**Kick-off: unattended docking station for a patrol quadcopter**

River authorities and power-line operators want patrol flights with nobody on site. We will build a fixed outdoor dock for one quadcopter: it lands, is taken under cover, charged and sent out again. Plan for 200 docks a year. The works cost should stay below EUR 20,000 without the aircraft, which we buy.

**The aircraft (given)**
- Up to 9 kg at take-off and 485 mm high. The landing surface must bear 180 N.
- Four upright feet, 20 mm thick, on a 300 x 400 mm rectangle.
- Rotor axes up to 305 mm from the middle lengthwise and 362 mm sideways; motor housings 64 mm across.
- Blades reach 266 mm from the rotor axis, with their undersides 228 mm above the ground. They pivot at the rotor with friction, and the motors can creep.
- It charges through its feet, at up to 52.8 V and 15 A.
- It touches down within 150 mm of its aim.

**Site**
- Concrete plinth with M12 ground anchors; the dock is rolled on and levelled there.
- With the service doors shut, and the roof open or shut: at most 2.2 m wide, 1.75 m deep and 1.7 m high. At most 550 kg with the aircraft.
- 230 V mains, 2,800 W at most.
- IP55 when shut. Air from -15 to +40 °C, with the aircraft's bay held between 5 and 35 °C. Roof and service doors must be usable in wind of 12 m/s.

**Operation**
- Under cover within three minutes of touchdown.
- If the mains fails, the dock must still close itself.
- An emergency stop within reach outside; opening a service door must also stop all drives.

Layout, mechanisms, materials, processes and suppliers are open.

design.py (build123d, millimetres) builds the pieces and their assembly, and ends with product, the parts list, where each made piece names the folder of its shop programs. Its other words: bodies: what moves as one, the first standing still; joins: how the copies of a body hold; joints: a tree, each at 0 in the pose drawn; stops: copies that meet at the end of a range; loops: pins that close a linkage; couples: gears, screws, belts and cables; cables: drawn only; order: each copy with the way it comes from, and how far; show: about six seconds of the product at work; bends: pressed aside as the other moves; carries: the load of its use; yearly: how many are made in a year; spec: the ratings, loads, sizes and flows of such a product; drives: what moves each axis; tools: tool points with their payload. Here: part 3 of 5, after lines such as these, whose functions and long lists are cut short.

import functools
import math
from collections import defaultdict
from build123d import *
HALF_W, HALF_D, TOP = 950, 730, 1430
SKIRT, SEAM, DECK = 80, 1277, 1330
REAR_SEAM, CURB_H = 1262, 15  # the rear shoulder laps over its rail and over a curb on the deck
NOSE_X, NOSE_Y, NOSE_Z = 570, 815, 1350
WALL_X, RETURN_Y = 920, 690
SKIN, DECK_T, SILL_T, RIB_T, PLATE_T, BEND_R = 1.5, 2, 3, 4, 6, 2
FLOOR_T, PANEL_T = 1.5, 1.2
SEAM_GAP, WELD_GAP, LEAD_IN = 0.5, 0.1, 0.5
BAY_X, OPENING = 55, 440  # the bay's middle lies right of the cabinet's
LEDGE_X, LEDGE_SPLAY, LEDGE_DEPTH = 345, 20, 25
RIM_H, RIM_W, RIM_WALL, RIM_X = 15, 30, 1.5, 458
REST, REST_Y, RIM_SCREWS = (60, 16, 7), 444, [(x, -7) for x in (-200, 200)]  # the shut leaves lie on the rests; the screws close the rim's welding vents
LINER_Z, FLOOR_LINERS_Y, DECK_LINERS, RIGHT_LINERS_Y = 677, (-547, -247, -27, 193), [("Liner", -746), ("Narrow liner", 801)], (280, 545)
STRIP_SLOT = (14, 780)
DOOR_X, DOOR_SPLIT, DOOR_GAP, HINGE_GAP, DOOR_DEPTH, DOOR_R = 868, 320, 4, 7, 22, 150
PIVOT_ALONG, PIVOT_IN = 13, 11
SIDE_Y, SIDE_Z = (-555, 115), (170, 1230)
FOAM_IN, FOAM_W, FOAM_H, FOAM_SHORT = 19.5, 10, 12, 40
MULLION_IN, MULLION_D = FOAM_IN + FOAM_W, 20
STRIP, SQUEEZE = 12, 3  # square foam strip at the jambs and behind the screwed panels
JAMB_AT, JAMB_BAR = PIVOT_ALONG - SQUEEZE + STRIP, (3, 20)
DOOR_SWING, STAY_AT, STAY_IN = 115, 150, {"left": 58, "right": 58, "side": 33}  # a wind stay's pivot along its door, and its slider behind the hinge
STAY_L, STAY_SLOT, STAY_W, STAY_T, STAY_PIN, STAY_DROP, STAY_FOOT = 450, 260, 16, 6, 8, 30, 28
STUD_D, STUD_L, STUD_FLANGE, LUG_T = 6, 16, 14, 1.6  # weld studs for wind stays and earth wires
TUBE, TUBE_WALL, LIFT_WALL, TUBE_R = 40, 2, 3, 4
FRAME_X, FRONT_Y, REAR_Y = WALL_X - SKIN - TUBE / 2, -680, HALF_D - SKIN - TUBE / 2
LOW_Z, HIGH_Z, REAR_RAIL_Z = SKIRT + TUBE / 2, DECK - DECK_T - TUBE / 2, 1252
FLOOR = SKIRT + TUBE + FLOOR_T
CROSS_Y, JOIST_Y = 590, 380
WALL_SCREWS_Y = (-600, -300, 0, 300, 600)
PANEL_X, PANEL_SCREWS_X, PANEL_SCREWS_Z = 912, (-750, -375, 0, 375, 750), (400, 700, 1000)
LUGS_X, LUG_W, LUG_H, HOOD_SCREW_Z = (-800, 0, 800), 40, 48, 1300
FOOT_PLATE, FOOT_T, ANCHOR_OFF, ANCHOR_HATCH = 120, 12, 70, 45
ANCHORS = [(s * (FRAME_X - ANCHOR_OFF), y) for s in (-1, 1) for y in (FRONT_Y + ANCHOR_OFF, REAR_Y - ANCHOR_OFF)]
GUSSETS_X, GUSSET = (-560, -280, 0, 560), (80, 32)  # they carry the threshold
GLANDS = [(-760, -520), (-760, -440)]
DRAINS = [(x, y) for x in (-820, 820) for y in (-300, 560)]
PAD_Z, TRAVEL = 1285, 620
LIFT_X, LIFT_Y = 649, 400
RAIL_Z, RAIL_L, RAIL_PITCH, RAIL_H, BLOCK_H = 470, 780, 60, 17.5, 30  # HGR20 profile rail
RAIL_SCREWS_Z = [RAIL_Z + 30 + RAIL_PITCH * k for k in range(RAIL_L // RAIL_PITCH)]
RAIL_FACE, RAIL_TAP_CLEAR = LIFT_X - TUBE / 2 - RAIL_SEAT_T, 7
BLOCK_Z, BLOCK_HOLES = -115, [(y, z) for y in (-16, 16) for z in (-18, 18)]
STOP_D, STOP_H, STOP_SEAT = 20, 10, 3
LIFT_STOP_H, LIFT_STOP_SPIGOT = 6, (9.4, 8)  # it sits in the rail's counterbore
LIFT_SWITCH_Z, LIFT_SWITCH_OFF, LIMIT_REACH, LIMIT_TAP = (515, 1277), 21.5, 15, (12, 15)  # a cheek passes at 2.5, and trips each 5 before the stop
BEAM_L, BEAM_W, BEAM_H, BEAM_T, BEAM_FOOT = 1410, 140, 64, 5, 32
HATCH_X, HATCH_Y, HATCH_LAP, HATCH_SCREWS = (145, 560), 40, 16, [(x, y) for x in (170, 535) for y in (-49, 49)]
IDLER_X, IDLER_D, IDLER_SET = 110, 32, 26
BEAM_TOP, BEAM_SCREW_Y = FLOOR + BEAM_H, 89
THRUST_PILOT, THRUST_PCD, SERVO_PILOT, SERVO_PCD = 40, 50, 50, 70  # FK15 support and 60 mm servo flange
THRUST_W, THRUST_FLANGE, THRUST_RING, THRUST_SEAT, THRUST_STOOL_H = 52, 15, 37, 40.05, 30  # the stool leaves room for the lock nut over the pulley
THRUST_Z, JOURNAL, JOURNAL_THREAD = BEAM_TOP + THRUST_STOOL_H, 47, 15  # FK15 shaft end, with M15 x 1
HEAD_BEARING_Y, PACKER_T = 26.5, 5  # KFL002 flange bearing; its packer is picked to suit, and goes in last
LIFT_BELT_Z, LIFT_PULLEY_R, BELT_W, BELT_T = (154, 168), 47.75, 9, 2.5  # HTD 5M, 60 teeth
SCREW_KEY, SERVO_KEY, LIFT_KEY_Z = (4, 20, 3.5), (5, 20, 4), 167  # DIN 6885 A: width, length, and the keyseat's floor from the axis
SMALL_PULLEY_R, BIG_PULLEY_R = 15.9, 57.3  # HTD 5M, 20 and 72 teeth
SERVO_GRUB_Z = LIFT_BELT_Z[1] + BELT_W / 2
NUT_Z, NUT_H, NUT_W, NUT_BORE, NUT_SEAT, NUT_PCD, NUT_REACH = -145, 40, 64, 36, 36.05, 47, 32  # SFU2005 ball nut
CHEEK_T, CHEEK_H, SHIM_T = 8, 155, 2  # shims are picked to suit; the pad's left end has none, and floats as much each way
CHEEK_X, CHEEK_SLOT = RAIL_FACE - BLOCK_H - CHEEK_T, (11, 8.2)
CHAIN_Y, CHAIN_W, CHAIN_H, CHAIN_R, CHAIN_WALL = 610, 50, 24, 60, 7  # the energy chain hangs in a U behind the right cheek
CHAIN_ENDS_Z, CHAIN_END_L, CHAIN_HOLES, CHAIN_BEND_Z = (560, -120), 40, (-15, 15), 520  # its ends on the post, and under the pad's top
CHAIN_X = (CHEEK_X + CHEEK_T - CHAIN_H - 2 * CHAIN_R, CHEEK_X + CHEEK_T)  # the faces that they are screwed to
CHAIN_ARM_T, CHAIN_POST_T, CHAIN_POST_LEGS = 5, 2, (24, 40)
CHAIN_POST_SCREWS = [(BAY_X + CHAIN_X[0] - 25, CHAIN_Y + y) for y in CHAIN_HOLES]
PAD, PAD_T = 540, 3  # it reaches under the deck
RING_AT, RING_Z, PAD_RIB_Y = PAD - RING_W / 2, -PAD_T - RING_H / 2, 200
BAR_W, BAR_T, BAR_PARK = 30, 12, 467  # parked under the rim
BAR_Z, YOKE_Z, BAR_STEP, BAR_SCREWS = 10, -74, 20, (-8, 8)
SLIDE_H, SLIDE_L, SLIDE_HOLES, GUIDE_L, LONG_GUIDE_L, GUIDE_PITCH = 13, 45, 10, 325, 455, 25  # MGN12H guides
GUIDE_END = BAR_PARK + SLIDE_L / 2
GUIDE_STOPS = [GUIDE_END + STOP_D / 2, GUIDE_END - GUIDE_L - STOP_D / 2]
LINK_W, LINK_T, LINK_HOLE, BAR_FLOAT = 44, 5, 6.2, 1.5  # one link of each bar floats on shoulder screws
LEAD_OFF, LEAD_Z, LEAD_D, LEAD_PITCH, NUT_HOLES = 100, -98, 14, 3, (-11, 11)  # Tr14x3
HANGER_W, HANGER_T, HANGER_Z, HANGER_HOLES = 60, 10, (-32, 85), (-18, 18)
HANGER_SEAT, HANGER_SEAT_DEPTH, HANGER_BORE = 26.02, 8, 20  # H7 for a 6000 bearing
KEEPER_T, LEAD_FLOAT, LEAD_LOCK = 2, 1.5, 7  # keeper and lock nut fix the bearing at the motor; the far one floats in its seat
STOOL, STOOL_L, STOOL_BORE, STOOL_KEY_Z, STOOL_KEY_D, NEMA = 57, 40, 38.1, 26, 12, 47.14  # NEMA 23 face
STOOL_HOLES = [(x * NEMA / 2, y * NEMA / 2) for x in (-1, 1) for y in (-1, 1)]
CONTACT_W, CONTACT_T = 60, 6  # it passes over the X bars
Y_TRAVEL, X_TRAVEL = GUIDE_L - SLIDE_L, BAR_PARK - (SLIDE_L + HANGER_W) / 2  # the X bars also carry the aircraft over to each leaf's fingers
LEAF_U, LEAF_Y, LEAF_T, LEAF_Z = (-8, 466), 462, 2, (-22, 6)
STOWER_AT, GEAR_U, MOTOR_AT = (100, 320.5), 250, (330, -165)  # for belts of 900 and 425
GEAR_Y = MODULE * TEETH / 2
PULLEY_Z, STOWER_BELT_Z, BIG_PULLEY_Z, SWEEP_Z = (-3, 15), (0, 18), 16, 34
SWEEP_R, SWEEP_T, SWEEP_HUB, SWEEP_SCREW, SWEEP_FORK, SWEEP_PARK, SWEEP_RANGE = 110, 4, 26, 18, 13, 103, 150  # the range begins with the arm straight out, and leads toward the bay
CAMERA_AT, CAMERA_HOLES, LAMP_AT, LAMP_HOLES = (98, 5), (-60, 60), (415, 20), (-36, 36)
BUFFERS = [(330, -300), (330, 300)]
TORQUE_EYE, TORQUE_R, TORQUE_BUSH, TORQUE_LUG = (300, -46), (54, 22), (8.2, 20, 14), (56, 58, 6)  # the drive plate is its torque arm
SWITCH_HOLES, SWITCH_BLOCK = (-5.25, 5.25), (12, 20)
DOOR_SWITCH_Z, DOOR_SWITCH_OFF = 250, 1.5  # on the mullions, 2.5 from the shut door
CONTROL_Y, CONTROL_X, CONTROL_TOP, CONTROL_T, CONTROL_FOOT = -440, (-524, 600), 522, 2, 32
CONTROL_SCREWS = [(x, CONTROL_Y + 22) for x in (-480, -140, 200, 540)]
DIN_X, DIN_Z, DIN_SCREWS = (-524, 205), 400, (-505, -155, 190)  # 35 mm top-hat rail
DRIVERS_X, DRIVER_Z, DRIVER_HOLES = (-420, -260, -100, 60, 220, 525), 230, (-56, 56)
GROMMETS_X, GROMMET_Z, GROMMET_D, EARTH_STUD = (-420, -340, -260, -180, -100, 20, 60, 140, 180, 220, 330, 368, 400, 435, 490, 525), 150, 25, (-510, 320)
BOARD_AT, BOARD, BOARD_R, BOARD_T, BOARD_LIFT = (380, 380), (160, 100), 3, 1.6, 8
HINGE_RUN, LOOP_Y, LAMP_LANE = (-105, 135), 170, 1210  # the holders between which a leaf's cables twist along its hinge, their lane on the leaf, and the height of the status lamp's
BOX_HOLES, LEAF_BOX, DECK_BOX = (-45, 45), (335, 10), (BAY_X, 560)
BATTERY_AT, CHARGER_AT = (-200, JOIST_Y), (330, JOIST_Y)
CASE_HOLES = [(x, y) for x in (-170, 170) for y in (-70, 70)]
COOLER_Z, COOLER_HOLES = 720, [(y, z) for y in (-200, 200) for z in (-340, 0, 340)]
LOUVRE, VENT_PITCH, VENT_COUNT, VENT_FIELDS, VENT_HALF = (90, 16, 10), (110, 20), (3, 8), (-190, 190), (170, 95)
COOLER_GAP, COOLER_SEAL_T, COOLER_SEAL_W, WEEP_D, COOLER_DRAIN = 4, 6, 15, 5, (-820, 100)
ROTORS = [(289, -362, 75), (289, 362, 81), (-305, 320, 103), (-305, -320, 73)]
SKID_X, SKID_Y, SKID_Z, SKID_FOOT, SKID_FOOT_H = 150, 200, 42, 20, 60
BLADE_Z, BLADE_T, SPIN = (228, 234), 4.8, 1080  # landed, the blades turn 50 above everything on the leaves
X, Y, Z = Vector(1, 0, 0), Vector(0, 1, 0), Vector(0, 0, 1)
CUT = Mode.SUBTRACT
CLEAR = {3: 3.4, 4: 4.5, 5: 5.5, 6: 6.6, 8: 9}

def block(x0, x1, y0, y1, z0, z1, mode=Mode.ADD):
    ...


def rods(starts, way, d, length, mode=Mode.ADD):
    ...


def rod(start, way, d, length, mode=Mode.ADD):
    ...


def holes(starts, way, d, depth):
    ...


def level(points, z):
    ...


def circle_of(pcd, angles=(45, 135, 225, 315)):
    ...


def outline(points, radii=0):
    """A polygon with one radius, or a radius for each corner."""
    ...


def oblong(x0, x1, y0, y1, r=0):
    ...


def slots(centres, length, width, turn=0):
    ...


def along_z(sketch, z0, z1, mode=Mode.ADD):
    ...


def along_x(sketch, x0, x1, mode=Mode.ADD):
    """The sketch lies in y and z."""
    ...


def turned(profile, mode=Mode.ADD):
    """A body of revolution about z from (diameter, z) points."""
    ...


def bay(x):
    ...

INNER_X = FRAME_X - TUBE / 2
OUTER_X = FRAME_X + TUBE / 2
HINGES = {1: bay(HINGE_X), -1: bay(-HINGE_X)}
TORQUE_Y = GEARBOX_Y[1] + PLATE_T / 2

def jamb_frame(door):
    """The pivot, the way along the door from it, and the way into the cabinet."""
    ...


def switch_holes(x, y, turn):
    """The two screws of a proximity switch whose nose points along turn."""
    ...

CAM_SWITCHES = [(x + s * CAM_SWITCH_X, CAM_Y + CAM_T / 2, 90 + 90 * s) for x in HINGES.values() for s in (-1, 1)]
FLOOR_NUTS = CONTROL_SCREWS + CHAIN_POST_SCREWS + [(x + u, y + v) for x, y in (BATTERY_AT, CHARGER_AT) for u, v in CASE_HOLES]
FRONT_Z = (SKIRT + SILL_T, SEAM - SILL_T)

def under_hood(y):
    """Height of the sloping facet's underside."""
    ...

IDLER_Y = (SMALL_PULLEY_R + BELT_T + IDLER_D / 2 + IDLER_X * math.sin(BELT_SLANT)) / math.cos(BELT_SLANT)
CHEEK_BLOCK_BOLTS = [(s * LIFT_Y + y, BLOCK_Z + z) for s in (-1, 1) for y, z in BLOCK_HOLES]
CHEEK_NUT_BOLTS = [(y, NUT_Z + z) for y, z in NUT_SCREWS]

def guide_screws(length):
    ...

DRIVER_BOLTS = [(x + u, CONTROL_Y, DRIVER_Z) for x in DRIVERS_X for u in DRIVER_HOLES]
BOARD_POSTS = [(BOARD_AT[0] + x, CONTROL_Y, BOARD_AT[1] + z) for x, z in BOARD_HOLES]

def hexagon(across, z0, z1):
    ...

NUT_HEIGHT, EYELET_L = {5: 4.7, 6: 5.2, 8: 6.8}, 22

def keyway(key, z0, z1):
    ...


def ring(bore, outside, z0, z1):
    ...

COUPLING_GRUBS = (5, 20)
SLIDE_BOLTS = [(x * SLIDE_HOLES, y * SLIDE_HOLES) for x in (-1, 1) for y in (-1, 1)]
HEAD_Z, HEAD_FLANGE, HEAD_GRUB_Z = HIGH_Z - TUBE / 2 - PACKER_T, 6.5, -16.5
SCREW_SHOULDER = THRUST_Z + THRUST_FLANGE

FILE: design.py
IDLER_Z = LIFT_BELT_Z[0] - 2 - BEAM_TOP


def make_idler():
    """Roller and post in one"""
    with BuildPart() as idler:
        rod((0, 0, IDLER_Z), Z, IDLER_D, LIFT_BELT_Z[1] - LIFT_BELT_Z[0] + BELT_W + 4)
        hexagon(13, IDLER_Z, -BEAM_T)
        holes([(0, 0, -BEAM_T)], -Z, 6, 12)
    return idler.part


def flanged(d, rim, z):
    """The track of one lift belt between two flanges, from below."""
    return [(rim, z - 2), (rim, z - 1), (d, z - 1), (d, z + BELT_W + 1), (rim, z + BELT_W + 1), (rim, z + BELT_W + 2)]


def make_lift_pulley():
    with BuildPart() as pulley:
        turned([(12, -14), (34, -14), (34, -2), *flanged(2 * LIFT_PULLEY_R, 102, 0), (12, BELT_W + 2)])
        keyway(SCREW_KEY, -14, BELT_W + 2)
        holes([(0, 0, -8)], X, 5, 17)
    return pulley.part


def make_servo_pulley():
    low, high = LIFT_BELT_Z[0] - 2, LIFT_BELT_Z[1] + BELT_W + 2
    with BuildPart() as pulley:
        turned([(14, low), *[point for z in LIFT_BELT_Z for point in flanged(2 * SMALL_PULLEY_R, 38, z)], (14, high)])
        keyway(SERVO_KEY, low, high)
        holes([(0, 0, SERVO_GRUB_Z)], X, 5, 16)
    return pulley.part


def small_pulley(bore):
    d = 2 * SMALL_PULLEY_R
    turned([(bore, 0), (36, 0), (36, 2), (d, 2), (d, 13), (36, 13), (36, 15), (bore, 15)])


def make_gear_pulley():
    with BuildPart() as pulley:
        small_pulley(18)
    return pulley.part


def make_motor_pulley():
    with BuildPart() as pulley:
        small_pulley(8)
        ring(8, 20, 15, 20)
        holes([(0, 0, 17.5)], Y, 3, 10)
    return pulley.part


def make_stower_pulley():
    d, top = 2 * BIG_PULLEY_R, SWEEP_Z - BIG_PULLEY_Z
    with BuildPart() as pulley:
        turned([(18, 0), (d, 0), (d, 13), (d - 16, 13), (d - 20, 6), (52, 6), (48, top), (22, top), (22, top - 2), (18, top - 2)])
        holes([(s * SWEEP_SCREW, 0, top) for s in (-1, 1)], -Z, 4, 11)
    return pulley.part


def belt_loop(r0, r1, span):
    a = math.degrees(math.acos((r0 - r1) / span))
    near, far = ([Vector(x, 0) + Vector(r, 0).rotate(Axis.Z, s * a) for s in (1, -1)] for x, r in ((0, r0), (span, r1)))
    with BuildSketch() as loop:
        with BuildLine():
            ThreePointArc(near[0], (-r0, 0), near[1])
            ThreePointArc(far[0], (span + r1, 0), far[1])
            Line(near[0], far[0])
            Line(near[1], far[1])
        make_face()
    return loop.sketch


def belt(r, span):
    along_z(belt_loop(SMALL_PULLEY_R + BELT_T, r + BELT_T, span), 0, BELT_W)
    along_z(belt_loop(SMALL_PULLEY_R, r, span), 0, BELT_W, CUT)


def make_lift_belt():
    with BuildPart() as loop:
        belt(LIFT_PULLEY_R, LIFT_X)
    return loop.part


def make_stower_belt():
    with BuildPart() as loop:
        belt(BIG_PULLEY_R, math.dist((GEAR_U, GEAR_Y), STOWER_AT))
    return loop.part


def make_motor_belt():
    with BuildPart() as loop:
        belt(SMALL_PULLEY_R, math.dist((GEAR_U, -GEAR_Y), MOTOR_AT))
    return loop.part


def make_switch():
    with BuildPart() as switch:
        along_z(oblong(-6, 34, -9, 9, 1), 0, 15)
        holes(level(switch_holes(0, 0, 0), 0), Z, 3.2, 15)
    return switch.part


def make_contact_block():
    """Its contact plate stands 2 proud between ramps; drawn as the skid's foot presses it flush"""
    with BuildPart() as contacts:
        along_z(oblong(-CONTACT_W / 2, CONTACT_W / 2, -BAR_W / 2, BAR_W / 2, 5), -CONTACT_T, 0)
        holes([(x, 0, 0) for x in NUT_HOLES], -Z, 4, CONTACT_T)
    return contacts.part


def eared_case(wide, long, high, ears):
    along_z(oblong(-8, 8, ears[0] - 6, ears[1] + 6, 4), 0, 3)
    along_z(oblong(-wide / 2, wide / 2, -long / 2, long / 2, 8), 0, high)
    holes([(0, y, 0) for y in ears], Z, CLEAR[4], 3)


def make_bay_camera():
    with BuildPart() as camera:
        eared_case(54, 104, 48, CAMERA_HOLES)
        rod((0, 22, 48), Z, 34, 12)
    return camera.part


def make_bay_lamp():
    with BuildPart() as lamp:
        eared_case(26, 58, 22, LAMP_HOLES)
        rods([(0, y, 22) for y in (-14, 14)], Z, 20, 6)
    return lamp.part


def make_junction_box():
    with BuildPart() as box:
        eared_case(34, 70, 22, BOX_HOLES)
    return box.part


def make_status_lamp():
    with BuildPart() as lamp:
        block(-13, 13, 0, 8, -STRIP_SLOT[1] / 2 - 10, STRIP_SLOT[1] / 2 + 10)
    return lamp.part


def make_climate_unit():
    half, high = VENT_HALF
    with BuildPart() as unit:
        along_x(oblong(-220, 220, -360, 360, 8), COOLER_GAP, 200)
        rods([(0, y, z) for y, z in COOLER_HOLES], X, 14, COOLER_GAP)
        for z in VENT_FIELDS:
            block(0, 15, -half, half, z - high, z + high, CUT)
            holes([(200, 0, z)], -X, 220, 10)
        holes([(0, y, z) for y, z in COOLER_HOLES], X, 5, 12)
    return unit.part


FITTING_DEPTH = 45

def fitting(thread, outside):
    """A round fitting through the left wall; outside: its profile from the wall's face outward."""
    turned([(0, -FITTING_DEPTH), (thread - 3, -FITTING_DEPTH), (thread - 3, -12), (thread, -12), (thread, 0), *outside])


def make_stop_button():
    with BuildPart() as button:
        fitting(22, [(32, 0), (32, 10), (20, 10), (20, 18), (40, 18), (40, 26), (28, 31), (0, 32)])
    return button.part


def make_sounder():
    with BuildPart() as sounder:
        fitting(22, [(30, 0), (30, 10), (26, 12), (8, 12), (8, 9), (0, 9)])
    return sounder.part


def make_antenna():
    with BuildPart() as antenna:
        fitting(22, [(70, 0), (70, 12), (60, 24), (36, 30), (0, 30)])
    return antenna.part


def make_wall_socket():
    with BuildPart() as outlet:
        fitting(16, [(22, 0), (22, 4), (16, 4), (16, 18), (10, 18), (10, 8), (0, 8)])
    return outlet.part


def make_socket_nut():
    with BuildPart() as nut:
        hexagon(24, 0, 8)
        holes([(0, 0, 0)], Z, 16, 8)
    return nut.part


def make_button_nut():
    with BuildPart() as nut:
        hexagon(28, 0, 7)
        holes([(0, 0, 0)], Z, 22, 7)
    return nut.part


def make_top_hat_rail():
    right = [(12.5, 0), (13.5, 1), (13.5, 6.5), (17.5, 6.5), (17.5, 7.5), (12.5, 7.5), (12.5, 1)]
    with BuildPart() as rail:
        along_x(outline(right + [(-y, z) for y, z in right[::-1]]), *DIN_X)
        holes([(x, 0, 0) for x in DIN_SCREWS], Z, CLEAR[4], 1)
    return rail.part


# Units on the top-hat rail: width, height, depth, grams, what is bought
RAIL_UNITS = {
    "Battery switch": (18, 80, 80, 110, "DC switch-disconnector 60 V 32 A"),
    "Terminal block": (52, 60, 50, 150, "terminal block 8 x 4 mm2 with earth terminals"),
    "Breaker": (36, 85, 72, 220, "residual-current circuit breaker with overcurrent protection (RCBO) 230 V 16 A 30 mA"),
    "Surge protector": (36, 90, 68, 230, "surge protector type 2, 230 V 20 kA"),
    "Drive supply": (86, 125, 129, 1500, "power supply 230 V to 48 V 20 A with 3 A battery charger and overload cut-out"),
    "Control supply": (40, 125, 113, 600, "DC converter 48 V to 24 V 10 A with input fuse"),
    "Contactor": (45, 80, 90, 350, "contactor 24 V coil, 48 V DC 32 A"),
    "Safety relay": (23, 100, 115, 200, "two-channel safety relay 24 V"),
    "Computer": (56, 130, 110, 900, "fanless industrial computer 24 V 25 W with RTK receiver card"),
    "Router": (45, 110, 90, 400, "cellular router with switch and aircraft radio 24 V 10 W"),
    "Charge contactor": (45, 80, 90, 350, "two-pole contactor 24 V coil, 60 V DC 25 A"),
    "Fuse block": (75, 80, 75, 260, "six-way fuse terminal block 48 V with returns: 20 A for the lift, 10 A a leaf, 6 A a stepper"),
}


END_BRACKET = (9.5, 45, 36)


def make_rail_unit(wide, high, deep):
    with BuildPart() as unit:
        block(0, wide, -high / 2, high / 2, 4.5, deep - 14)
        block(0, wide, 14 - high / 2, high / 2 - 14, deep - 14, deep)
        block(0, wide, -17.5, 17.5, 6.5, 7.5, CUT)
        block(0, wide, -14, 14, 4.5, 6.5, CUT)
    return unit.part


def make_driver():
    with BuildPart() as driver:
        along_z(oblong(-62, 62, -38, 38, 3), 0, 3)
        block(-48, 48, -38, 38, 3, 36)
        block(-40, 40, -48, -38, 12, 26)
        holes([(x, 0, 0) for x in DRIVER_HOLES], Z, CLEAR[4], 3)
    return driver.part


def floor_case(high):
    along_z(oblong(-182, 182, -85, 85, 6), 0, 3)
    along_z(oblong(-155, 155, -85, 85, 6), 3, high)
    block(-30, 30, -95, -85, high - 50, high - 20)
    holes(level(CASE_HOLES, 0), Z, CLEAR[5], 3)


def make_battery():
    with BuildPart() as battery:
        floor_case(170)
    return battery.part


def make_charger():
    with BuildPart() as charger:
        floor_case(95)
        along_z(slots([(0, 14 * k) for k in range(-4, 5)], 270, 8), 87, 95, CUT)
    return charger.part


# ---------------------------------------------------------------- the aircraft, which the dock works on


def strut(a, b, d):
    run = Vector(b) - Vector(a)
    rod(a, run, d, run.length)


def make_aircraft():
    with BuildPart() as craft:
        block(-128, 142, -80, 80, 307, 460)
        fillet(craft.edges(), 22)
        along_z(oblong(-113, -8, -45, 45, 18), 455, 469)
        along_z(oblong(22, 137, -15, 72, 8), 445, 485)
        for x, y, _ in ROTORS:
            root, tip = Vector(112 if x > 0 else -98, math.copysign(55, y), 345), Vector(x, y, 301)
            strut(root, tip, 25)
            strut(root + (tip - root) * 0.22, root + (tip - root) * 0.38, 37)
            with Locations((x, y, 0)):
                add(make_rotor_head(x < 0))
        for s in (-1, 1):
            hip, heel = Vector(0, s * 50, 325), Vector(0, s * SKID_Y, SKID_Z)
            strut(hip, heel, 18)
            strut(hip, hip + (heel - hip) * 0.35, 30)
            rod((-SKID_X, s * SKID_Y, SKID_Z), X, 14, 2 * SKID_X)
            rod((-16, s * SKID_Y, SKID_Z), X, 19, 32)
            with Locations(*[(x, s * SKID_Y, 0) for x in (-SKID_X, SKID_X)]):
                add(make_skid_foot())
        along_z(oblong(107, 212, -70, 60, 15), 300, 315)
        rod((187, 10, 301), -Z, 40, 45)
        along_z(oblong(152, 237, -35, 60, 12), 175, 260)
        rod((237, 12, 217), X, 56, 12)
        strut((127, -55, 307), (127, -100, 185), 22)
        with Locations(Plane((97, -100, 180), z_dir=X)):
            Cone(22, 46, 130, align=(Align.CENTER, Align.CENTER, Align.MIN))
    return craft.part


def make_skid_foot():
    with BuildPart() as foot:
        rod((0, 0, 0), Z, SKID_FOOT, SKID_FOOT_H)
        fillet(foot.edges().filter_by(GeomType.CIRCLE), 5)
    return foot.part


def make_rotor_head(receiver):
    """A rear arm ends in a satellite receiver, a front arm in a stub aerial."""
    low, washer, high = BLADE_Z[0], BLADE_Z[1], BLADE_Z[1] + 5
    cap = [(26, 321), (26, 329), (42, 331), (42, 363), (32, 371), (0, 371)] if receiver else [(34, 327), (22, 329), (18, 385), (0, 390)]
    with BuildPart() as head:
        turned([(0, low - 5), (22, low - 5), (22, low), (8, low), (8, washer - 1), (22, washer - 1), (22, washer), (8, washer), (8, high), (58, high), (64, high + 8), (64, 275), (46, 283), (46, 319), *cap])
    return head.part


def make_blade():
    with BuildPart() as blade:
        with BuildSketch():
            with BuildLine():
                Spline((0, 9), (35, 13), (85, 24), (180, 15), (266, 4))
                Spline((0, -9), (35, -12), (85, -19), (180, -11), (266, -3))
                Line((0, 9), (0, -9))
                Line((266, 4), (266, -3))
            make_face()
            Circle(13)
            Circle(4.1, mode=CUT)
        extrude(amount=BLADE_T / 2, both=True)
    return blade.part


# ---------------------------------------------------------------- where each copy stands, what holds it, and when it goes in

places, bodies, joins, order = defaultdict(list), defaultdict(list), [], []
joints, loops, couples, stops, drives, bends = [], [], [], [], [], []


def copy(piece, at=Location(), body="cabinet"):
    places[piece].append(at.location if isinstance(at, Plane) else at)
    name = f"{piece}-{len(places[piece])}"
    bodies[body].append(name)
    return name


def spin(x, y, z, turn=0):
    return Pos(x, y, z) * Rot(0, 0, turn)


def facing(origin, way):
    """A place whose z points along way and, unless that is upright, whose y points up."""
    way = Vector(way)
    return Plane(origin, x_dir=X if abs(way.Z) > 0.9 else Z.cross(way), z_dir=way).location


def point_in(frame, point):
    return (frame * Pos(point)).position


def way_in(frame, way):
    return point_in(frame, way) - frame.position


def at_height(point, z):
    return Vector(point.X, point.Y, z)


def triple(v):
    return [round(c, 4) for c in v]


def put(steps, copies, *path):
    """A step of the order; path leads from the place outward."""
    step = {"put": [copies] if isinstance(copies, str) else list(copies)}
    if len(path) == 1:
        step.update({"from": triple(path[0].normalized()), "travel": round(path[0].length, 1)})
    else:
        step["path"] = [triple(move) for move in path]
    steps.append(step)
    return copies


def put_group(steps, name, inner, *path):
    steps.append({"group": name, "steps": inner})
    put(steps, f"@{name}", *path)


def join(how, piece, *others):
    joins.extend([piece, other, how] for other in others)
    return piece


def screws(steps, name, points, way, body="cabinet", frame=Location(), travel=None, then=()):
    """Screws whose heads bear at these points and look along way; then is the rest of their way out of the cabinet."""
    length = float(name.rpartition("x")[2])
    names = [copy(name, frame * facing(p, way), body) for p in points]
    return put(steps, names, way_in(frame, way) * (travel or length + 10), *then)


def hinge(name, on, moves, at, axis, **more):
    joints.append({"name": name, "type": "hinge", "on": on, "moves": moves, "at": triple(at), "axis": triple(axis), **more})


def slide(name, on, moves, at, axis, span, **more):
    joints.append({"name": name, "type": "slide", "on": on, "moves": moves, "at": triple(at), "axis": triple(axis), "range": span, **more})


def switch(steps, piece, at, body="cabinet", raised=False, screw="M3x20"):
    if raised:
        put(steps, copy("Switch block", at, body), way_in(at, Z) * 30)
        at, screw = at * Pos(0, 0, SWITCH_BLOCK[1]), "M3x40"
    put(steps, copy(piece, at, body), way_in(at, Z) * 30)
    screws(steps, f"Cap screw {screw}", level(switch_holes(0, 0, 0), 15), Z, body, at)


def rivet_nuts(steps, piece, points, way, body="cabinet", frame=Location(), d=5):
    put(steps, [join("crimp", copy(f"Rivet nut M{d}", frame * facing(p, way), body), piece) for p in points], way_in(frame, way) * 30)


def line(steps, name, piece, at, body="cabinet"):
    put(steps, join("glue", copy(name, at, body), piece), way_in(at, Z) * 100)


def holder(steps, piece, point, across, way, body="cabinet"):
    put(steps, join("glue", copy("Cable holder", Plane(point, x_dir=across, z_dir=way), body), piece), way * 30)


def stud(steps, name, piece, point, way, toward, body="cabinet"):
    """A weld stud whose nut holds the eye of one wire; the eye's barrel points toward the wire."""
    at = Plane(point, x_dir=toward, z_dir=way).location
    put(steps, join("weld", copy("Weld stud", at, body), piece), way * 30)
    put(steps, copy("Eyelet", at * Pos(0, 0, 1), body), way * 30)
    put(steps, copy("Nut M6", at * Pos(0, 0, 1 + LUG_T), body), way * 30)
    EYES[name] = [point_in(at, (EYELET_L + u, 0, 2.5)) for u in (0, 25)]


def turned_to(point, way):
    return spin(*point, math.degrees(math.atan2(way.Y, way.X)))


def at_jamb(door, beyond, deep, z=0):
    """So far beyond the pivot, and so deep behind the door's face."""
    origin, along, inward = jamb_frame(door)
    return turned_to(origin - along * beyond + inward * (deep - PIVOT_IN) + Z * z, along)


def stay_points(door):
    """A wind stay's pivot on the door and its slider in the cabinet, at the height of its arm; they lie its length apart when the door is open."""
    (origin, along, inward), behind, swing = jamb_frame(door), STAY_IN[door], math.radians(DOOR_SWING)
    reach = math.sqrt(STAY_L ** 2 - (behind + STAY_AT * math.sin(swing)) ** 2) + STAY_AT * math.cos(swing)
    origin += Z * ((SIDE_Z if door == "side" else FRONT_Z)[1] - STAY_DROP)
    return origin + along * STAY_AT, origin + along * reach + inward * behind


MULLION_MIDDLE = MULLION_IN + MULLION_D / 2 - DOOR_SWITCH_OFF
DOOR_SWITCHES = [Plane((DOOR_SPLIT + s * TUBE / 2, MULLION_MIDDLE - NOSE_Y, DOOR_SWITCH_Z), x_dir=-Y, z_dir=X * s) for s in (-1, 1)]
DOOR_SWITCHES += [Plane((WALL_X - MULLION_MIDDLE, SIDE_Y[1] - TUBE / 2, DOOR_SWITCH_Z), x_dir=X, z_dir=-Y)]

# The earth studs on the corner posts: side, front or rear post, height, and the way the wire leaves
EARTHS = {"main": (-1, 0, 170, Y), "left wall": (-1, 0, 250, Y), "left door": (-1, 0, 330, Z), "side door": (1, 0, 250, Y), "right door": (1, 0, 330, Z), "rear panel": (-1, 1, 200, Z)}


def rail_face(s, t):
    return Plane((bay(s * RAIL_FACE), t * LIFT_Y, 0), x_dir=Z, z_dir=X * -s).location


def junction_box(steps, at, body="cabinet"):
    put(steps, copy("Junction box", at, body), Z * 150)
    screws(steps, "Button screw M4x8", [(0, y, 3) for y in BOX_HOLES], Z, body, at, 40)


def weld_cabinet():
    up = Z * 1500
    front = put(order, copy("Cross rail", Pos(0, FRONT_Y, LOW_Z)), up)
    bearers = {s: put(order, join("weld", copy("Bearer", Pos(bay(s * LIFT_X), 0, LOW_Z)), front), up) for s in (-1, 1)}
    rear = put(order, join("weld", copy("Rear rail", Pos(0, REAR_Y, LOW_Z)), *bearers.values()), up)
    put(order, [join("weld", copy("Joist", Pos(BAY_X, s * JOIST_Y, LOW_Z)), *bearers.values()) for s in (-1, 1)], up)
    posts, low, high, lift_posts, heads = {}, {}, {}, {}, {}
    for s, piece in ((-1, "Wall rail"), (1, "Side rail")):
        posts[s] = put(order, [join("weld", copy("Front post", Pos(s * FRAME_X, FRONT_Y)), front), join("weld", copy("Rear post", Pos(s * FRAME_X, REAR_Y)), rear)], up)
        low[s], high[s] = put(order, [join("weld", copy(piece, Pos(s * FRAME_X, 0, z)), *posts[s]) for z in (LOW_Z, HIGH_Z)], X * s * 100)
    corners = [(-FRAME_X, FRONT_Y, posts[-1][0]), (FRAME_X, FRONT_Y, posts[1][0]), (FRAME_X, REAR_Y, posts[1][1]), (-FRAME_X, REAR_Y, posts[-1][1])]
    put(order, [join("weld", copy("Foot plate", spin(x, y, SKIRT, 90 * k)), post) for k, (x, y, post) in enumerate(corners)], Z * -50)
    order.insert(-5, {"put": [floor := join("weld", copy("Floor", Pos(0, 0, FLOOR)), front, rear, *bearers.values())], "from": [0, 0, 1], "travel": 100})
    join("weld", floor, *low.values())
    cross = put(order, [join("weld", copy("Cross rail", Pos(0, s * CROSS_Y, HIGH_Z)), *high.values()) for s in (-1, 1)], Z * 100)
    rail = put(order, join("weld", copy("Rear rail", Pos(0, REAR_Y, REAR_RAIL_Z)), posts[-1][1], posts[1][1]), Y * 100)
    for s in (-1, 1):
        lift_posts[s] = put(order, [join("weld", copy("Lift post", spin(bay(s * LIFT_X), t * LIFT_Y, 0, 90 - 90 * s)), bearers[s]) for t in (-1, 1)], up)
        heads[s] = put(order, join("weld", copy("Head rail", Pos(bay(s * LIFT_X), 0, HIGH_Z)), *cross, *lift_posts[s]), Z * 100)
        for t, post in zip((-1, 1), lift_posts[s]):
            put(order, join("weld", copy("Rail seat", rail_face(s, t)), post), X * -s * 100)
    put(order, [join("weld", copy("Torque lug", Pos(x - s * TORQUE_EYE[0], TORQUE_Y - TORQUE_BUSH[2] / 2, REAR_RAIL_Z + TUBE / 2)), rail) for s, x in HINGES.items()], Z * 200)
    put(order, [join("weld", copy("Hood lug", Pos(x, HALF_D - SKIN, REAR_RAIL_Z + TUBE / 2)), rail) for x in LUGS_X], Z * 200)
    seats = [join("weld", copy("Bearing seat", spin(x, s * (CROSS_Y - TUBE / 2), DECK - DECK_T, 90 - 90 * s)), bar) for x in HINGES.values() for s, bar in zip((-1, 1), cross)]
    put(order, seats, Z * 100)
    deck = put(order, join("weld", copy("Deck", Pos(0, 0, DECK)), *cross, *high.values()), Z * 150)
    put(order, join("weld", copy("Curb"), deck), Z * 150)
    rim_z = DECK + RIM_H / 2
    bar_at = {s: spin(BAY_X, s * (OPENING + RIM_W / 2), rim_z, 90 - 90 * s) for s in (-1, 1)}
    bars = put(order, [join("weld", copy("Rim bar", bar_at[s]), deck) for s in (-1, 1)], Z * 100)
    put(order, [join("weld", copy("Leaf rest", Pos(BAY_X, s * REST_Y, DECK + RIM_H)), bar) for s, bar in zip((-1, 1), bars)], Z * 100)
    sides = put(order, [join("weld", copy("Rim side", Pos(bay(s * (OPENING + RIM_H / 2)), 0, rim_z)), deck, *bars) for s in (-1, 1)], Z * 100)

    wall = []
    skin = put(wall, join("weld", copy("Right wall"), low[1], high[1], posts[1][0]), X * 50)
    side_sills = put(wall, [join("weld", copy("Side sill", Pos(0, 0, z)), skin) for z in (SIDE_Z[0] - SILL_T, SIDE_Z[1])], X * -80)
    side_mullion = put(wall, join("weld", copy("Side mullion", Pos(WALL_X - MULLION_IN - MULLION_D / 2, SIDE_Y[1])), *side_sills), X * -80)
    jamb_bars = {"side": put(wall, join("weld", copy("Side jamb bar", at_jamb("side", JAMB_AT + JAMB_BAR[0] / 2, SKIN + JAMB_BAR[1] / 2)), skin), X * -80)}
    put_group(order, "right wall", wall, X * 200)

    sills = put(order, [join("weld", copy("Sill", Pos(0, 0, z)), posts[-1][0], posts[1][0]) for z in (SKIRT, SEAM - SILL_T)], Y * -200)
    join("weld", sills[0], front)
    put(order, [join("weld", copy("Sill gusset", Pos(x, FRONT_Y - TUBE / 2, SKIRT + SILL_T)), sills[0], front) for x in GUSSETS_X], Y * -200)
    mullion = put(order, join("weld", copy("Mullion", Pos(DOOR_SPLIT, MULLION_IN + MULLION_D / 2 - NOSE_Y)), *sills), Y * -200)
    for s in (-1, 1):
        flip = Rot(0, 90 - 90 * s, 0)
        door, steps = "right" if s > 0 else "left", []
        pillar = put(steps, join("weld", copy("Front pillar", Pos(0, 0, (SKIRT + SEAM) / 2) * flip), *sills, posts[s][0]), X * s * 50)
        jamb_bars[door] = put(steps, join("weld", copy("Jamb bar", at_jamb(door, JAMB_AT + JAMB_BAR[0] / 2, SKIN + JAMB_BAR[1] / 2)), pillar), X * -s * 80)
        put_group(order, f"{door} pillar", steps, X * s * 200)
        put(order, join("weld", copy("Rear pillar", Pos(0, 0, (SKIRT + REAR_SEAM - 2) / 2) * flip), posts[s][1]), X * s * 200)
    band = put(order, join("weld", copy("Front band"), sills[1]), Z * 300)
    ledge = put(order, join("weld", copy("Ledge"), band), Z * 200)
    cheeks = []
    for s in (-1, 1):
        splay = Vector(-s * LEDGE_SPLAY, LEDGE_DEPTH).normalized()
        corner = Vector(s * LEDGE_X, SKIN - NOSE_Y, under_hood(SKIN - NOSE_Y) - WELD_GAP) + splay.cross(Z) * s * SKIN / 2
        cheeks.append(put(order, join("weld", copy("Ledge cheek", turned_to(corner, splay)), ledge), Z * 200))
    put(order, join("weld", copy("Front hood"), band, ledge, *cheeks, deck), Z * 200)

    for name, (s, k, z, toward) in EARTHS.items():
        stud(order, f"{name} earth", posts[s][k], Vector(s * INNER_X, (FRONT_Y, REAR_Y - 5)[k], z), X * -s, toward)
    for door, sill in (("left", sills[1]), ("right", sills[1]), ("side", side_sills[1])):
        put(order, join("weld", copy("Weld stud", facing(stay_points(door)[1] + Z * STAY_DROP, -Z)), sill), Z * -30)
    rivet_nuts(order, floor, level(FLOOR_NUTS, FLOOR), Z)
    for s in (-1, 1):
        x = bay(s * LIFT_X)
        rivet_nuts(order, bearers[s], [(x, t * BEAM_SCREW_Y, FLOOR - FLOOR_T) for t in (-1, 1)], Z, d=6)
        rivet_nuts(order, heads[s], [(x, t * HEAD_BEARING_Y, HEAD_Z + PACKER_T) for t in (-1, 1)], -Z, d=6)
        put(order, [join("glue", copy("Cable holder", Plane((x, LIFT_Y + TUBE / 2, z), x_dir=X, z_dir=Y)), lift_posts[s][1]) for z in (420, 720, 1020)], Y * 400)
        put(order, [join("glue", copy("Cable holder", Plane((x - s * TUBE / 2, y, HIGH_Z), x_dir=Z, z_dir=X * -s)), heads[s]) for y in (-50, 220, 490)], X * -s * 40, Z * -200, Y * 900)
        holder(order, sides[s > 0], (bay(s * OPENING), HINGE_RUN[0], DECK - DECK_T), Z, X * -s)
        screws(order, "Tapping screw 3.5x9.5", level(RIM_SCREWS, RIM_H / 2), Z, frame=bar_at[s])
    put(order, [join("press", copy("Clinch nut", facing((DECK_BOX[0] + x, DECK_BOX[1], DECK - DECK_T), -Z)), deck) for x in BOX_HOLES], Z * -200)
    put(order, [copy("Drain plug", Pos(x, y, FLOOR)) for x, y in DRAINS], Z * 100)
    put(order, copy("Grommet", Pos(*COOLER_DRAIN, FLOOR)), Z * 100)
    put(order, [copy("Jack screw", Pos(x, y)) for x, y in ANCHORS], Z * 200)
    put(order, [copy("Jack nut", facing((x, y, SKIRT - FOOT_T), -Z)) for x, y in ANCHORS], Z * -100)
    put(order, [copy("Anchor plug", Pos(x, y, FLOOR)) for x, y in ANCHORS], Z * 100)
    for y in FLOOR_LINERS_Y:
        line(order, "Floor liner", floor, facing((BAY_X, y, FLOOR - FLOOR_T), -Z) * Rot(0, 0, 90))
    for name, x in DECK_LINERS:
        line(order, name, deck, facing((x, 0, DECK - DECK_T), -Z))
    for y in RIGHT_LINERS_Y:
        line(order, "Liner", skin, facing((OUTER_X, y, LINER_Z), -X))
    for z, side_rail in ((LOW_Z, low[-1]), (HIGH_Z, high[-1])):
        rivet_nuts(order, side_rail, [(-OUTER_X, y, z) for y in WALL_SCREWS_Y], -X)
    for z, rear_rail in ((LOW_Z, rear), (REAR_RAIL_Z, rail)):
        rivet_nuts(order, rear_rail, [(x, HALF_D - SKIN, z) for x in PANEL_SCREWS_X], Y)
    for s in (-1, 1):
        rivet_nuts(order, posts[s][1], [(s * FRAME_X, HALF_D - SKIN, z) for z in PANEL_SCREWS_Z], Y)
    put(order, [copy("Castor", spin(x, y, 0, 45 + 90 * k)) for k, (x, y, _) in enumerate(corners)], Z * -50)
    put(order, [copy("Gland", facing((x, y, FLOOR - FLOOR_T), -Z)) for x, y in GLANDS], Z * -80)
    put(order, [copy("Gland nut", Pos(x, y, FLOOR)) for x, y in GLANDS], Z * 30)
    top = DECK + RIM_H
    put(order, [join("glue", copy("Rim seal", Pos(BAY_X, s * (LEAF_Y - LEAF_T / 2), top)), bar) for s, bar in zip((-1, 1), bars)], Z * 150)
    put(order, [join("glue", copy("Rim seal", spin(bay(s * (OPENING + RIM_H / 2)), 0, top, 90)), side) for s, side in zip((-1, 1), sides)], Z * 150)
    put(order, [join("glue", copy("Buffer", facing((x + s * u, y, DECK), -Z)), deck) for s, x in HINGES.items() for u, y in BUFFERS], Z * 150)
    for x, y, turn in CAM_SWITCHES:
        switch(order, "Cam switch", spin(x, y, DECK, turn))
    junction_box(order, spin(*DECK_BOX, DECK, 90))
    for at in DOOR_SWITCHES:
        switch(order, "Door switch", at.location)
    for door, bar in jamb_bars.items():
        piece, out = "Side jamb seal" if door == "side" else "Jamb seal", jamb_frame(door)
        seal = put(order, join("glue", copy(piece, at_jamb(door, JAMB_AT - STRIP / 2, PIVOT_IN - 1)), bar), out[1] * 30, out[2] * -100)
        bends.extend([seal, f"{door.title()} {edge}"] for edge in ("door-1", "door rib-1", "door rib-2"))
    put(order, [join("glue", copy("Door seal", Pos(0, 0, z)), sill) for z, sill in zip((SKIRT + SILL_T, SEAM - SILL_T - FOAM_H), sills)], Y * -150)
    put(order, [join("glue", copy("Side seal", Pos(0, 0, z)), sill) for z, sill in zip((SIDE_Z[0], SIDE_Z[1] - FOAM_H), side_sills)], X * 150)
    put(order, join("glue", copy("Mullion seal", Pos(DOOR_SPLIT, MULLION_IN - NOSE_Y)), mullion), Y * -150)
    put(order, join("glue", copy("Side mullion seal", Pos(WALL_X - MULLION_IN, SIDE_Y[1])), side_mullion), X * 150)
    return {"left": (sills, mullion), "right": (sills, mullion), "side": (side_sills, side_mullion)}


def fit_electrics():
    steps, face = [], facing((0, CONTROL_Y, 0), -Y)
    plate = put(steps, copy("Control plate"), Y * 50)
    put(steps, join("press", copy("Earth stud", face * Pos(*EARTH_STUD, -CONTROL_T)), plate), Y * 50)
    put(steps, copy("Nut M5", face * Pos(*EARTH_STUD)), Y * -50)
    put(steps, [copy("Grommet", face * Pos(x, GROMMET_Z)) for x in GROMMETS_X], Y * -50)
    backs = [Vector(p) + Y * CONTROL_T for p in DRIVER_BOLTS + [(x, CONTROL_Y, DIN_Z) for x in DIN_SCREWS]]
    put(steps, [join("press", copy("Clinch nut", facing(p, Y)), plate) for p in backs], Y * 50)
    put(steps, [join("press", copy("Standoff", facing(Vector(p) + Y * CONTROL_T, -Y)), plate) for p in BOARD_POSTS], Y * 50)
    rail = put(steps, copy("Top-hat rail", face * Pos(0, DIN_Z)), Y * -50)
    screws(steps, "Button screw M4x6", [(x, DIN_Z, 1) for x in DIN_SCREWS], Z, frame=face)
    x = DIN_X[0] + 1
    for name, (wide, *_) in RAIL_UNITS.items():
        RAIL_X[name] = x + wide / 2
        heavy = name == "Drive supply"
        for piece, left in [("End bracket", x - END_BRACKET[0])] * heavy + [(name, x)] + [("End bracket", x + wide)] * heavy:
            put(steps, join("clamp", copy(piece, face * Pos(left, DIN_Z)), rail), X * (DIN_X[1] + 10 - left), Y * -200)
        x += wide + 15
    names = ["Leaf driver", "Leaf driver", "Lift driver", *["Stepper driver"] * 3]
    put(steps, [copy(name, face * Pos(x, DRIVER_Z)) for name, x in zip(names, DRIVERS_X)], Y * -150)
    screws(steps, "Button screw M4x8", [Vector(p) - Y * 3 for p in DRIVER_BOLTS], -Y)
    put(steps, copy("Controller board", face * Pos(*BOARD_AT, BOARD_LIFT)), Y * -150)
    screws(steps, "Button screw M3x6", [Vector(p) - Y * (BOARD_LIFT + BOARD_T) for p in BOARD_POSTS], -Y)
    put_group(order, "control plate", steps, Z * 10, Y * 1400)
    screws(order, "Button screw M5x16", level(CONTROL_SCREWS, FLOOR + CONTROL_T), Z)
    for name, (x, y) in (("Battery", BATTERY_AT), ("Charger", CHARGER_AT)):
        put(order, copy(name, Pos(x, y, FLOOR)), Z * 10, Y * 500)
        screws(order, "Button screw M5x16", level(CASE_HOLES, 3), Z, frame=Pos(x, y, FLOOR))


def fit_lift():
    block_z, back_out = PAD_Z + BLOCK_Z, (Z * -100, Y * 1400)
    covered = [z for z in RAIL_SCREWS_Z if abs(z - block_z) < 45]
    for s in (-1, 1):
        for t in (-1, 1):
            face = rail_face(s, t)
            _, carriage = put(order, [copy("Lift rail", face * Pos(RAIL_Z, 0)), copy("Lift block", face * Pos(block_z, 0), "pad")], X * -s * 200, *back_out)
            screws(order, "Cap screw M5x16", [(z, 0, 9) for z in RAIL_SCREWS_Z[1:-1] if z not in covered], Z, frame=face, travel=100, then=back_out)
            screws(order, "Cap screw M5x16", [(z, 0, 9) for z in covered], Z, frame=face, travel=100, then=back_out)
            order[-1]["aside"] = {carriage: triple(Z * -300)}
            ends = (RAIL_SCREWS_Z[0], RAIL_SCREWS_Z[-1])
            lower, upper = put(order, [copy("Lift stop", face * Pos(z, 0, RAIL_H)) for z in ends], X * -s * 100, *back_out)
            screws(order, "Cap screw M5x30", [(z, 0, RAIL_H + LIFT_STOP_H) for z in ends], Z, frame=face, travel=100, then=back_out)
    stops.extend([{"joint": "lift", "at": -TRAVEL, "between": [carriage, lower]}, {"joint": "lift", "at": 0, "between": [carriage, upper]}])
    for z in LIFT_SWITCH_Z:
        at, high = Plane((bay(LIFT_X - LIFT_SWITCH_OFF), TUBE / 2 - LIFT_Y, z), x_dir=-X, z_dir=Y).location, SWITCH_BLOCK[1]
        put(order, copy("Limit block", at), Y * 30)
        screws(order, "Cap screw M3x25", level(switch_holes(-LIMIT_REACH, 0, 0), high), Z, frame=at)
        switch(order, "Limit switch", at * Pos(0, 0, high), screw="M3x25")

    steps = []
    beam = put(steps, copy("Lift beam", Pos(BAY_X, 0, FLOOR)), Z * 50)
    put(steps, [join("weld", copy("Beam cap", spin(BAY_X, 0, FLOOR, turn)), beam) for turn in (0, 180)], Z * 100)
    top, key = Pos(BAY_X, 0, BEAM_TOP), Pos(0, 0, LIFT_KEY_Z) * Rot(90, 0, 0)
    servo = put(steps, [copy("Lift servo", top), copy("Lift servo shaft", Pos(BAY_X, 0), "lift rotor")], Z * 60)
    screws(steps, "Cap screw M5x12", level(circle_of(SERVO_PCD), 7), Z, frame=top)
    put(steps, copy("Servo key", Pos(BAY_X, 0) * key, "lift rotor"), X * 20, Z * -80)
    drive_pulley = put(steps, copy("Servo pulley", Pos(BAY_X, 0), "lift rotor"), Z * -80)
    screws(steps, "Set screw M5x6", [(bay(SERVO_KEY[0] + SERVO_KEY[2] + 6), 0, SERVO_GRUB_Z)], X, "lift rotor")
    slide("lift", "cabinet", "pad", (BAY_X, 0, PAD_Z), Z, [-TRAVEL, 0])
    hinge("lift rotor", "cabinet", "lift rotor", top.position, Z)
    drives.append({"joint": "lift", "by": servo, "rated": 1000, "peak": 3000, "speed": 50, "brake": True})
    for s, side, belt_z in ((-1, "left", LIFT_BELT_Z[0]), (1, "right", LIFT_BELT_Z[1])):
        body, axis = f"{side} ball screw", spin(bay(s * LIFT_X), 0, 0, 90 - 90 * s)
        keyed = axis * Rot(0, 0, 180)
        put(steps, copy("Thrust stool", axis * Pos(0, 0, BEAM_TOP)), Z * 50)
        put(steps, [copy("Thrust support", axis * Pos(0, 0, THRUST_Z)), copy("Thrust ring", axis * Pos(0, 0, THRUST_Z), body)], Z * 50)
        screws(steps, "Cap screw M5x50", level(circle_of(THRUST_PCD), SCREW_SHOULDER), Z, frame=axis)
        nut_at = axis * Pos(0, 0, PAD_Z + NUT_Z)
        screw, nut = put(steps, [copy("Ball screw", keyed, body), copy("Ball nut", nut_at, "pad")], Z * 120)
        put(steps, copy("Lock nut M15", axis * facing((0, 0, SCREW_SHOULDER - THRUST_RING), -Z), body), Z * -90)
        put(steps, copy("Nut bracket", nut_at, "pad"), Z * 200)
        screws(steps, "Cap screw M6x20", level(circle_of(NUT_PCD), -10), -Z, "pad", nut_at)
        put(steps, [copy("Head bearing", axis * Pos(0, 0, HEAD_Z)), copy("Head ring", axis * Pos(0, 0, HEAD_Z), body)], Z * 50)
        screws(steps, "Set screw M4x5", [(12.5, 0, HEAD_Z + HEAD_GRUB_Z)], X, body, axis)
        put(steps, copy("Screw key", keyed * key, body), X * -s * 20, Z * -80)
        wheel = keyed * Pos(0, 0, belt_z + BELT_W * (s < 0)) * Rot(90 - 90 * s, 0, 0)
        pulley = put(steps, copy("Lift pulley", wheel, body), Z * -80)
        screws(steps, "Set screw M5x8", [(SCREW_KEY[0] + SCREW_KEY[2] + 8, 0, -8)], X, body, wheel, 60, (Z * -80,))
        loop = copy("Lift belt", spin(BAY_X, 0, belt_z, 90 - 90 * s))
        steps.append({"put": [loop], "in_place": "wound"})
        lid = top * Rot(0, 0, 90 - 90 * s)
        put(steps, copy("Idler", lid * Pos(IDLER_X, IDLER_Y)), Z * -80)
        put(steps, copy("Washer M6", lid * Pos(IDLER_X, IDLER_Y)), Z * 30)
        screws(steps, "Cap screw M6x16", [(IDLER_X, IDLER_Y, 1.6)], Z, frame=lid)
        put(steps, copy("Belt hatch", lid), Z * 100)
        screws(steps, "Button screw M5x8", level(HATCH_SCREWS, SKIN), Z, frame=lid)
        hinge(body, "cabinet", body, axis.position + Z * THRUST_Z, Z)
        couples.append({"follows": body, "drive": "lift", "ratio": -360 / 5, "between": [screw, nut], "unit": True})
        couples.append({"follows": "lift rotor", "drive": body, "between": [drive_pulley, pulley], "belt": loop})
    put_group(order, "lift drive", steps, Z * 3, X * -1800)
    for s in (-1, 1):
        axis = Pos(bay(s * LIFT_X), 0)
        screws(order, "Cap screw M6x20", [(0, t * BEAM_SCREW_Y, FLOOR + BEAM_T) for t in (-1, 1)], Z, frame=axis, travel=350, then=(X * -s * 150, Y * 1400))
        put(order, copy("Head packer", axis * Pos(0, 0, HEAD_Z + PACKER_T)), X * -s * 150, *back_out)
        screws(order, "Cap screw M6x25", [(0, t * HEAD_BEARING_Y, HEAD_Z - HEAD_FLANGE) for t in (-1, 1)], -Z, frame=axis, travel=40, then=(X * -s * 150, *back_out))
        at = spin(bay(s * CHEEK_X), 0, PAD_Z, 90 - 90 * s)
        cheek = put(order, copy("Cheek", at, "pad"), X * -s * 100, Z * -100, Y * 1400)
        put(order, [copy("Washer M5", at * facing((0, y, z), -X), "pad") for y, z in CHEEK_BLOCK_BOLTS], X * -s * 100, Y * 1400)
        screws(order, "Cap screw M5x14", [(-1, y, z) for y, z in CHEEK_BLOCK_BOLTS], -X, "pad", at)
        put(order, copy("Nut shim", at * Pos(CHEEK_T, 0, NUT_Z), "pad"), Z * -100, X * -s * 100, Y * 1400)
        screws(order, "Cap screw M6x20", [(0, y, z) for y, z in CHEEK_NUT_BOLTS], -X, "pad", at)
        for y in (-360, 45, 360):
            holder(order, cheek, at.position + Vector(0, y, -60), Z, X * -s, "pad")


def chain_end(steps, at, body):
    put(steps, copy("Chain end", at, body), way_in(at, Z) * 30)
    screws(steps, "Button screw M4x8", [(x, 0, 3) for x in CHAIN_HOLES], Z, body, at, 40)


def fit_chain():
    steps, at = [], facing((bay(CHAIN_X[0]), CHAIN_Y, CHAIN_ENDS_Z[0]), X)
    post = put(steps, copy("Chain post", Pos(bay(CHAIN_X[0]), CHAIN_Y, FLOOR)), Z * 50)
    put(steps, [join("press", copy("Clinch nut", at * facing((x, 0, -CHAIN_POST_T), -Z)), post) for x in CHAIN_HOLES], X * -50)
    chain_end(steps, at, "cabinet")
    put_group(order, "chain post", steps, Z * 10, Y * 300)
    screws(order, "Button screw M5x16", level(CHAIN_POST_SCREWS, FLOOR + CHAIN_POST_T), Z)
    steps = []
    put(steps, copy("Chain arm", PAD_CENTRE * Pos(CHAIN_X[1], 0), "pad"), X * 30)
    chain_end(steps, PAD_CENTRE * facing((CHAIN_X[1], CHAIN_Y, CHAIN_ENDS_Z[1]), -X), "pad")
    put_group(order, "chain arm", steps, X * 10, Z * -100, Y * 400)


# Each bar is parked at -x of its own frame: the frame's turn, the bar's rise, and how far its screw lies off the middle
BARS = {"front bar": (90, BAR_STEP, 0), "rear bar": (270, BAR_STEP, 0), "left bar": (0, 0, LEAD_OFF), "right bar": (180, 0, LEAD_OFF)}

PAD_CENTRE, LINK_FACE = Pos(BAY_X, 0, PAD_Z), PAD + SLIDE_H + LINK_T


def bar_frame(body):
    return PAD_CENTRE * Rot(0, 0, BARS[body][0])


def bar_screws(steps, body, z):
    for t, name, face in ((1, "Cap screw M5x16", LINK_FACE), (-1, "Shoulder screw 6x8", LINK_FACE + BAR_FLOAT)):
        screws(steps, name, [(x - BAR_PARK, t * face, z) for x in BAR_SCREWS], Y * t, body, bar_frame(body), 30)


def fit_carriage(steps, body, hanger=None):
    """Guides, links and yoke of one bar. An X bar runs in until it meets a hanger of the Y screw."""
    frame, rise = bar_frame(body), BARS[body][1]
    kind, length, travel, ends = ("Long guide", LONG_GUIDE_L, X_TRAVEL, GUIDE_STOPS[:1]) if hanger else ("Guide", GUIDE_L, Y_TRAVEL, GUIDE_STOPS)
    for t in (-1, 1):
        face = frame * Plane((0, t * PAD, RING_Z), x_dir=X, z_dir=Y * t).location
        out = way_in(face, Z)
        put(steps, copy(f"{kind} rail", face * Pos(length / 2 - GUIDE_END, 0), "pad"), out * 80)
        screws(steps, "Cap screw M3x8", [(-x, 0, 3.5) for x in guide_screws(length)], Z, "pad", face)
        carriage = put(steps, copy(f"{kind} block", face * Pos(-BAR_PARK, 0), body), way_in(face, X) * (-SLIDE_L - 1 if hanger else length + 1), out * 80)
        buffers = put(steps, [copy("Rail stop", face * Pos(-x, 0), "pad") for x in ends], out * 80)
        screws(steps, "Cap screw M5x16", [(-x, 0, STOP_SEAT) for x in ends], Z, "pad", face)
        put(steps, copy("Bar link", frame * spin(-BAR_PARK, t * (PAD + SLIDE_H), rise, 90 * t), body), out * 80)
        screws(steps, "Cap screw M3x8", [(x - BAR_PARK, y, SLIDE_H + LINK_T) for x, y in SLIDE_BOLTS], Z, body, face)
    put(steps, copy("Centring bar", frame * spin(-BAR_PARK, 0, YOKE_Z + rise, -90), body), Z * -80)
    bar_screws(steps, body, YOKE_Z + rise)
    slide(body, "pad", body, point_in(frame, (-BAR_PARK, 0, BAR_Z + rise)), way_in(frame, X), [0, travel])
    stops.extend([{"joint": body, "at": 0, "between": [carriage, buffers[0]]}, {"joint": body, "at": travel, "between": [carriage, hanger or buffers[1]]}])


def fit_lead_screw(steps, kind, *bars):
    """One screw in two hangers; a second bar rides on its left-hand half."""
    frame, (_, rise, off), spindle = bar_frame(bars[0]), BARS[bars[0]], f"{bars[0]} screw"
    middle, along, hangers = Vector(0, -off, LEAD_Z + rise), way_in(frame, X), []
    screw = copy(f"{kind} screw", frame * facing(middle, -X), spindle)
    nuts = [copy(f"{kind} nut", bar_frame(body) * Pos(middle - X * BAR_PARK), body) for body in bars]
    put(steps, [screw, *nuts], Z * -80)
    for body in bars:
        screws(steps, "Button screw M4x20", [(-BAR_PARK, y - off, YOKE_Z + rise + BAR_T / 2) for y in NUT_HOLES], Z, body, bar_frame(body))
    near, far = (frame * facing(middle + X * s * PAD, X * s) for s in (-1, 1))

    def bearing(at):
        put(steps, [copy("Bearing outer", at, "pad"), join("press", copy("Bearing inner", at, spindle), screw)], way_in(at, Z) * 80)

    bearing(far * Pos(0, 0, -LEAD_FLOAT))
    for seat, at in ((near, near * Pos(0, 0, HANGER_T) * Rot(0, 180, 0)), (far, far)):
        hangers.append(put(steps, copy("Hanger", at, "pad"), way_in(seat, Z) * 80))
        screws(steps, "Cap screw M5x25", [(x, RING_Z - middle.Z, HANGER_T) for x in HANGER_HOLES], Z, "pad", seat)
    bearing(near * Pos(0, 0, HANGER_T - HANGER_SEAT_DEPTH))
    put(steps, copy("Lock nut M10", near * Pos(0, 0, HANGER_T), spindle), along * -80)
    hinge(spindle, "pad", spindle, point_in(frame, middle), along)
    couples.append({"follows": spindle, "drive": bars[0], "ratio": -360 / LEAD_PITCH, "between": [screw, nuts[0]], "unit": True})
    couples.extend({"follows": body, "drive": spindle, "ratio": -LEAD_PITCH / 360, "between": [nut, screw], "unit": True} for body, nut in zip(bars[1:], nuts[1:]))
    return hangers


def fit_stepper(body):
    (_, rise, off), spindle = BARS[body], f"{body} screw"
    seat = bar_frame(body) * facing((-PAD, -off, LEAD_Z + rise), -X)
    reach, onward = (140, (Y * 1400,)) if off else (450, ())
    stool = HANGER_T + KEEPER_T
    out, face, sleeve = way_in(seat, Z) * reach, seat * Pos(0, 0, stool + STOOL_L), stool + STOOL_KEY_Z - COUPLING_GRUBS[1]
    put(order, copy("Bearing keeper", seat * Pos(0, 0, HANGER_T), "pad"), out, *onward)
    put(order, copy("Coupling", seat * Pos(0, 0, sleeve), spindle), out, *onward)
    screws(order, "Set screw M4x8", [(0, -12, sleeve + COUPLING_GRUBS[0])], -Y, spindle, seat, 40, onward)
    put(order, copy("Motor stool", seat * Pos(0, 0, stool), "pad"), out, *onward)
    motor = put(order, [copy("Stepper", face, "pad"), copy("Stepper shaft", face, spindle)], out, *onward)
    screws(order, "Cap screw M4x55", level(STOOL_HOLES, 5), Z, "pad", face, 140, onward)
    screws(order, "Set screw M4x8", [(0, -12, sleeve + COUPLING_GRUBS[1])], -Y, spindle, seat, 40, onward)
    drives.append({"joint": body, "by": motor, "rated": 200, "peak": 400, "speed": 30, "brake": False})
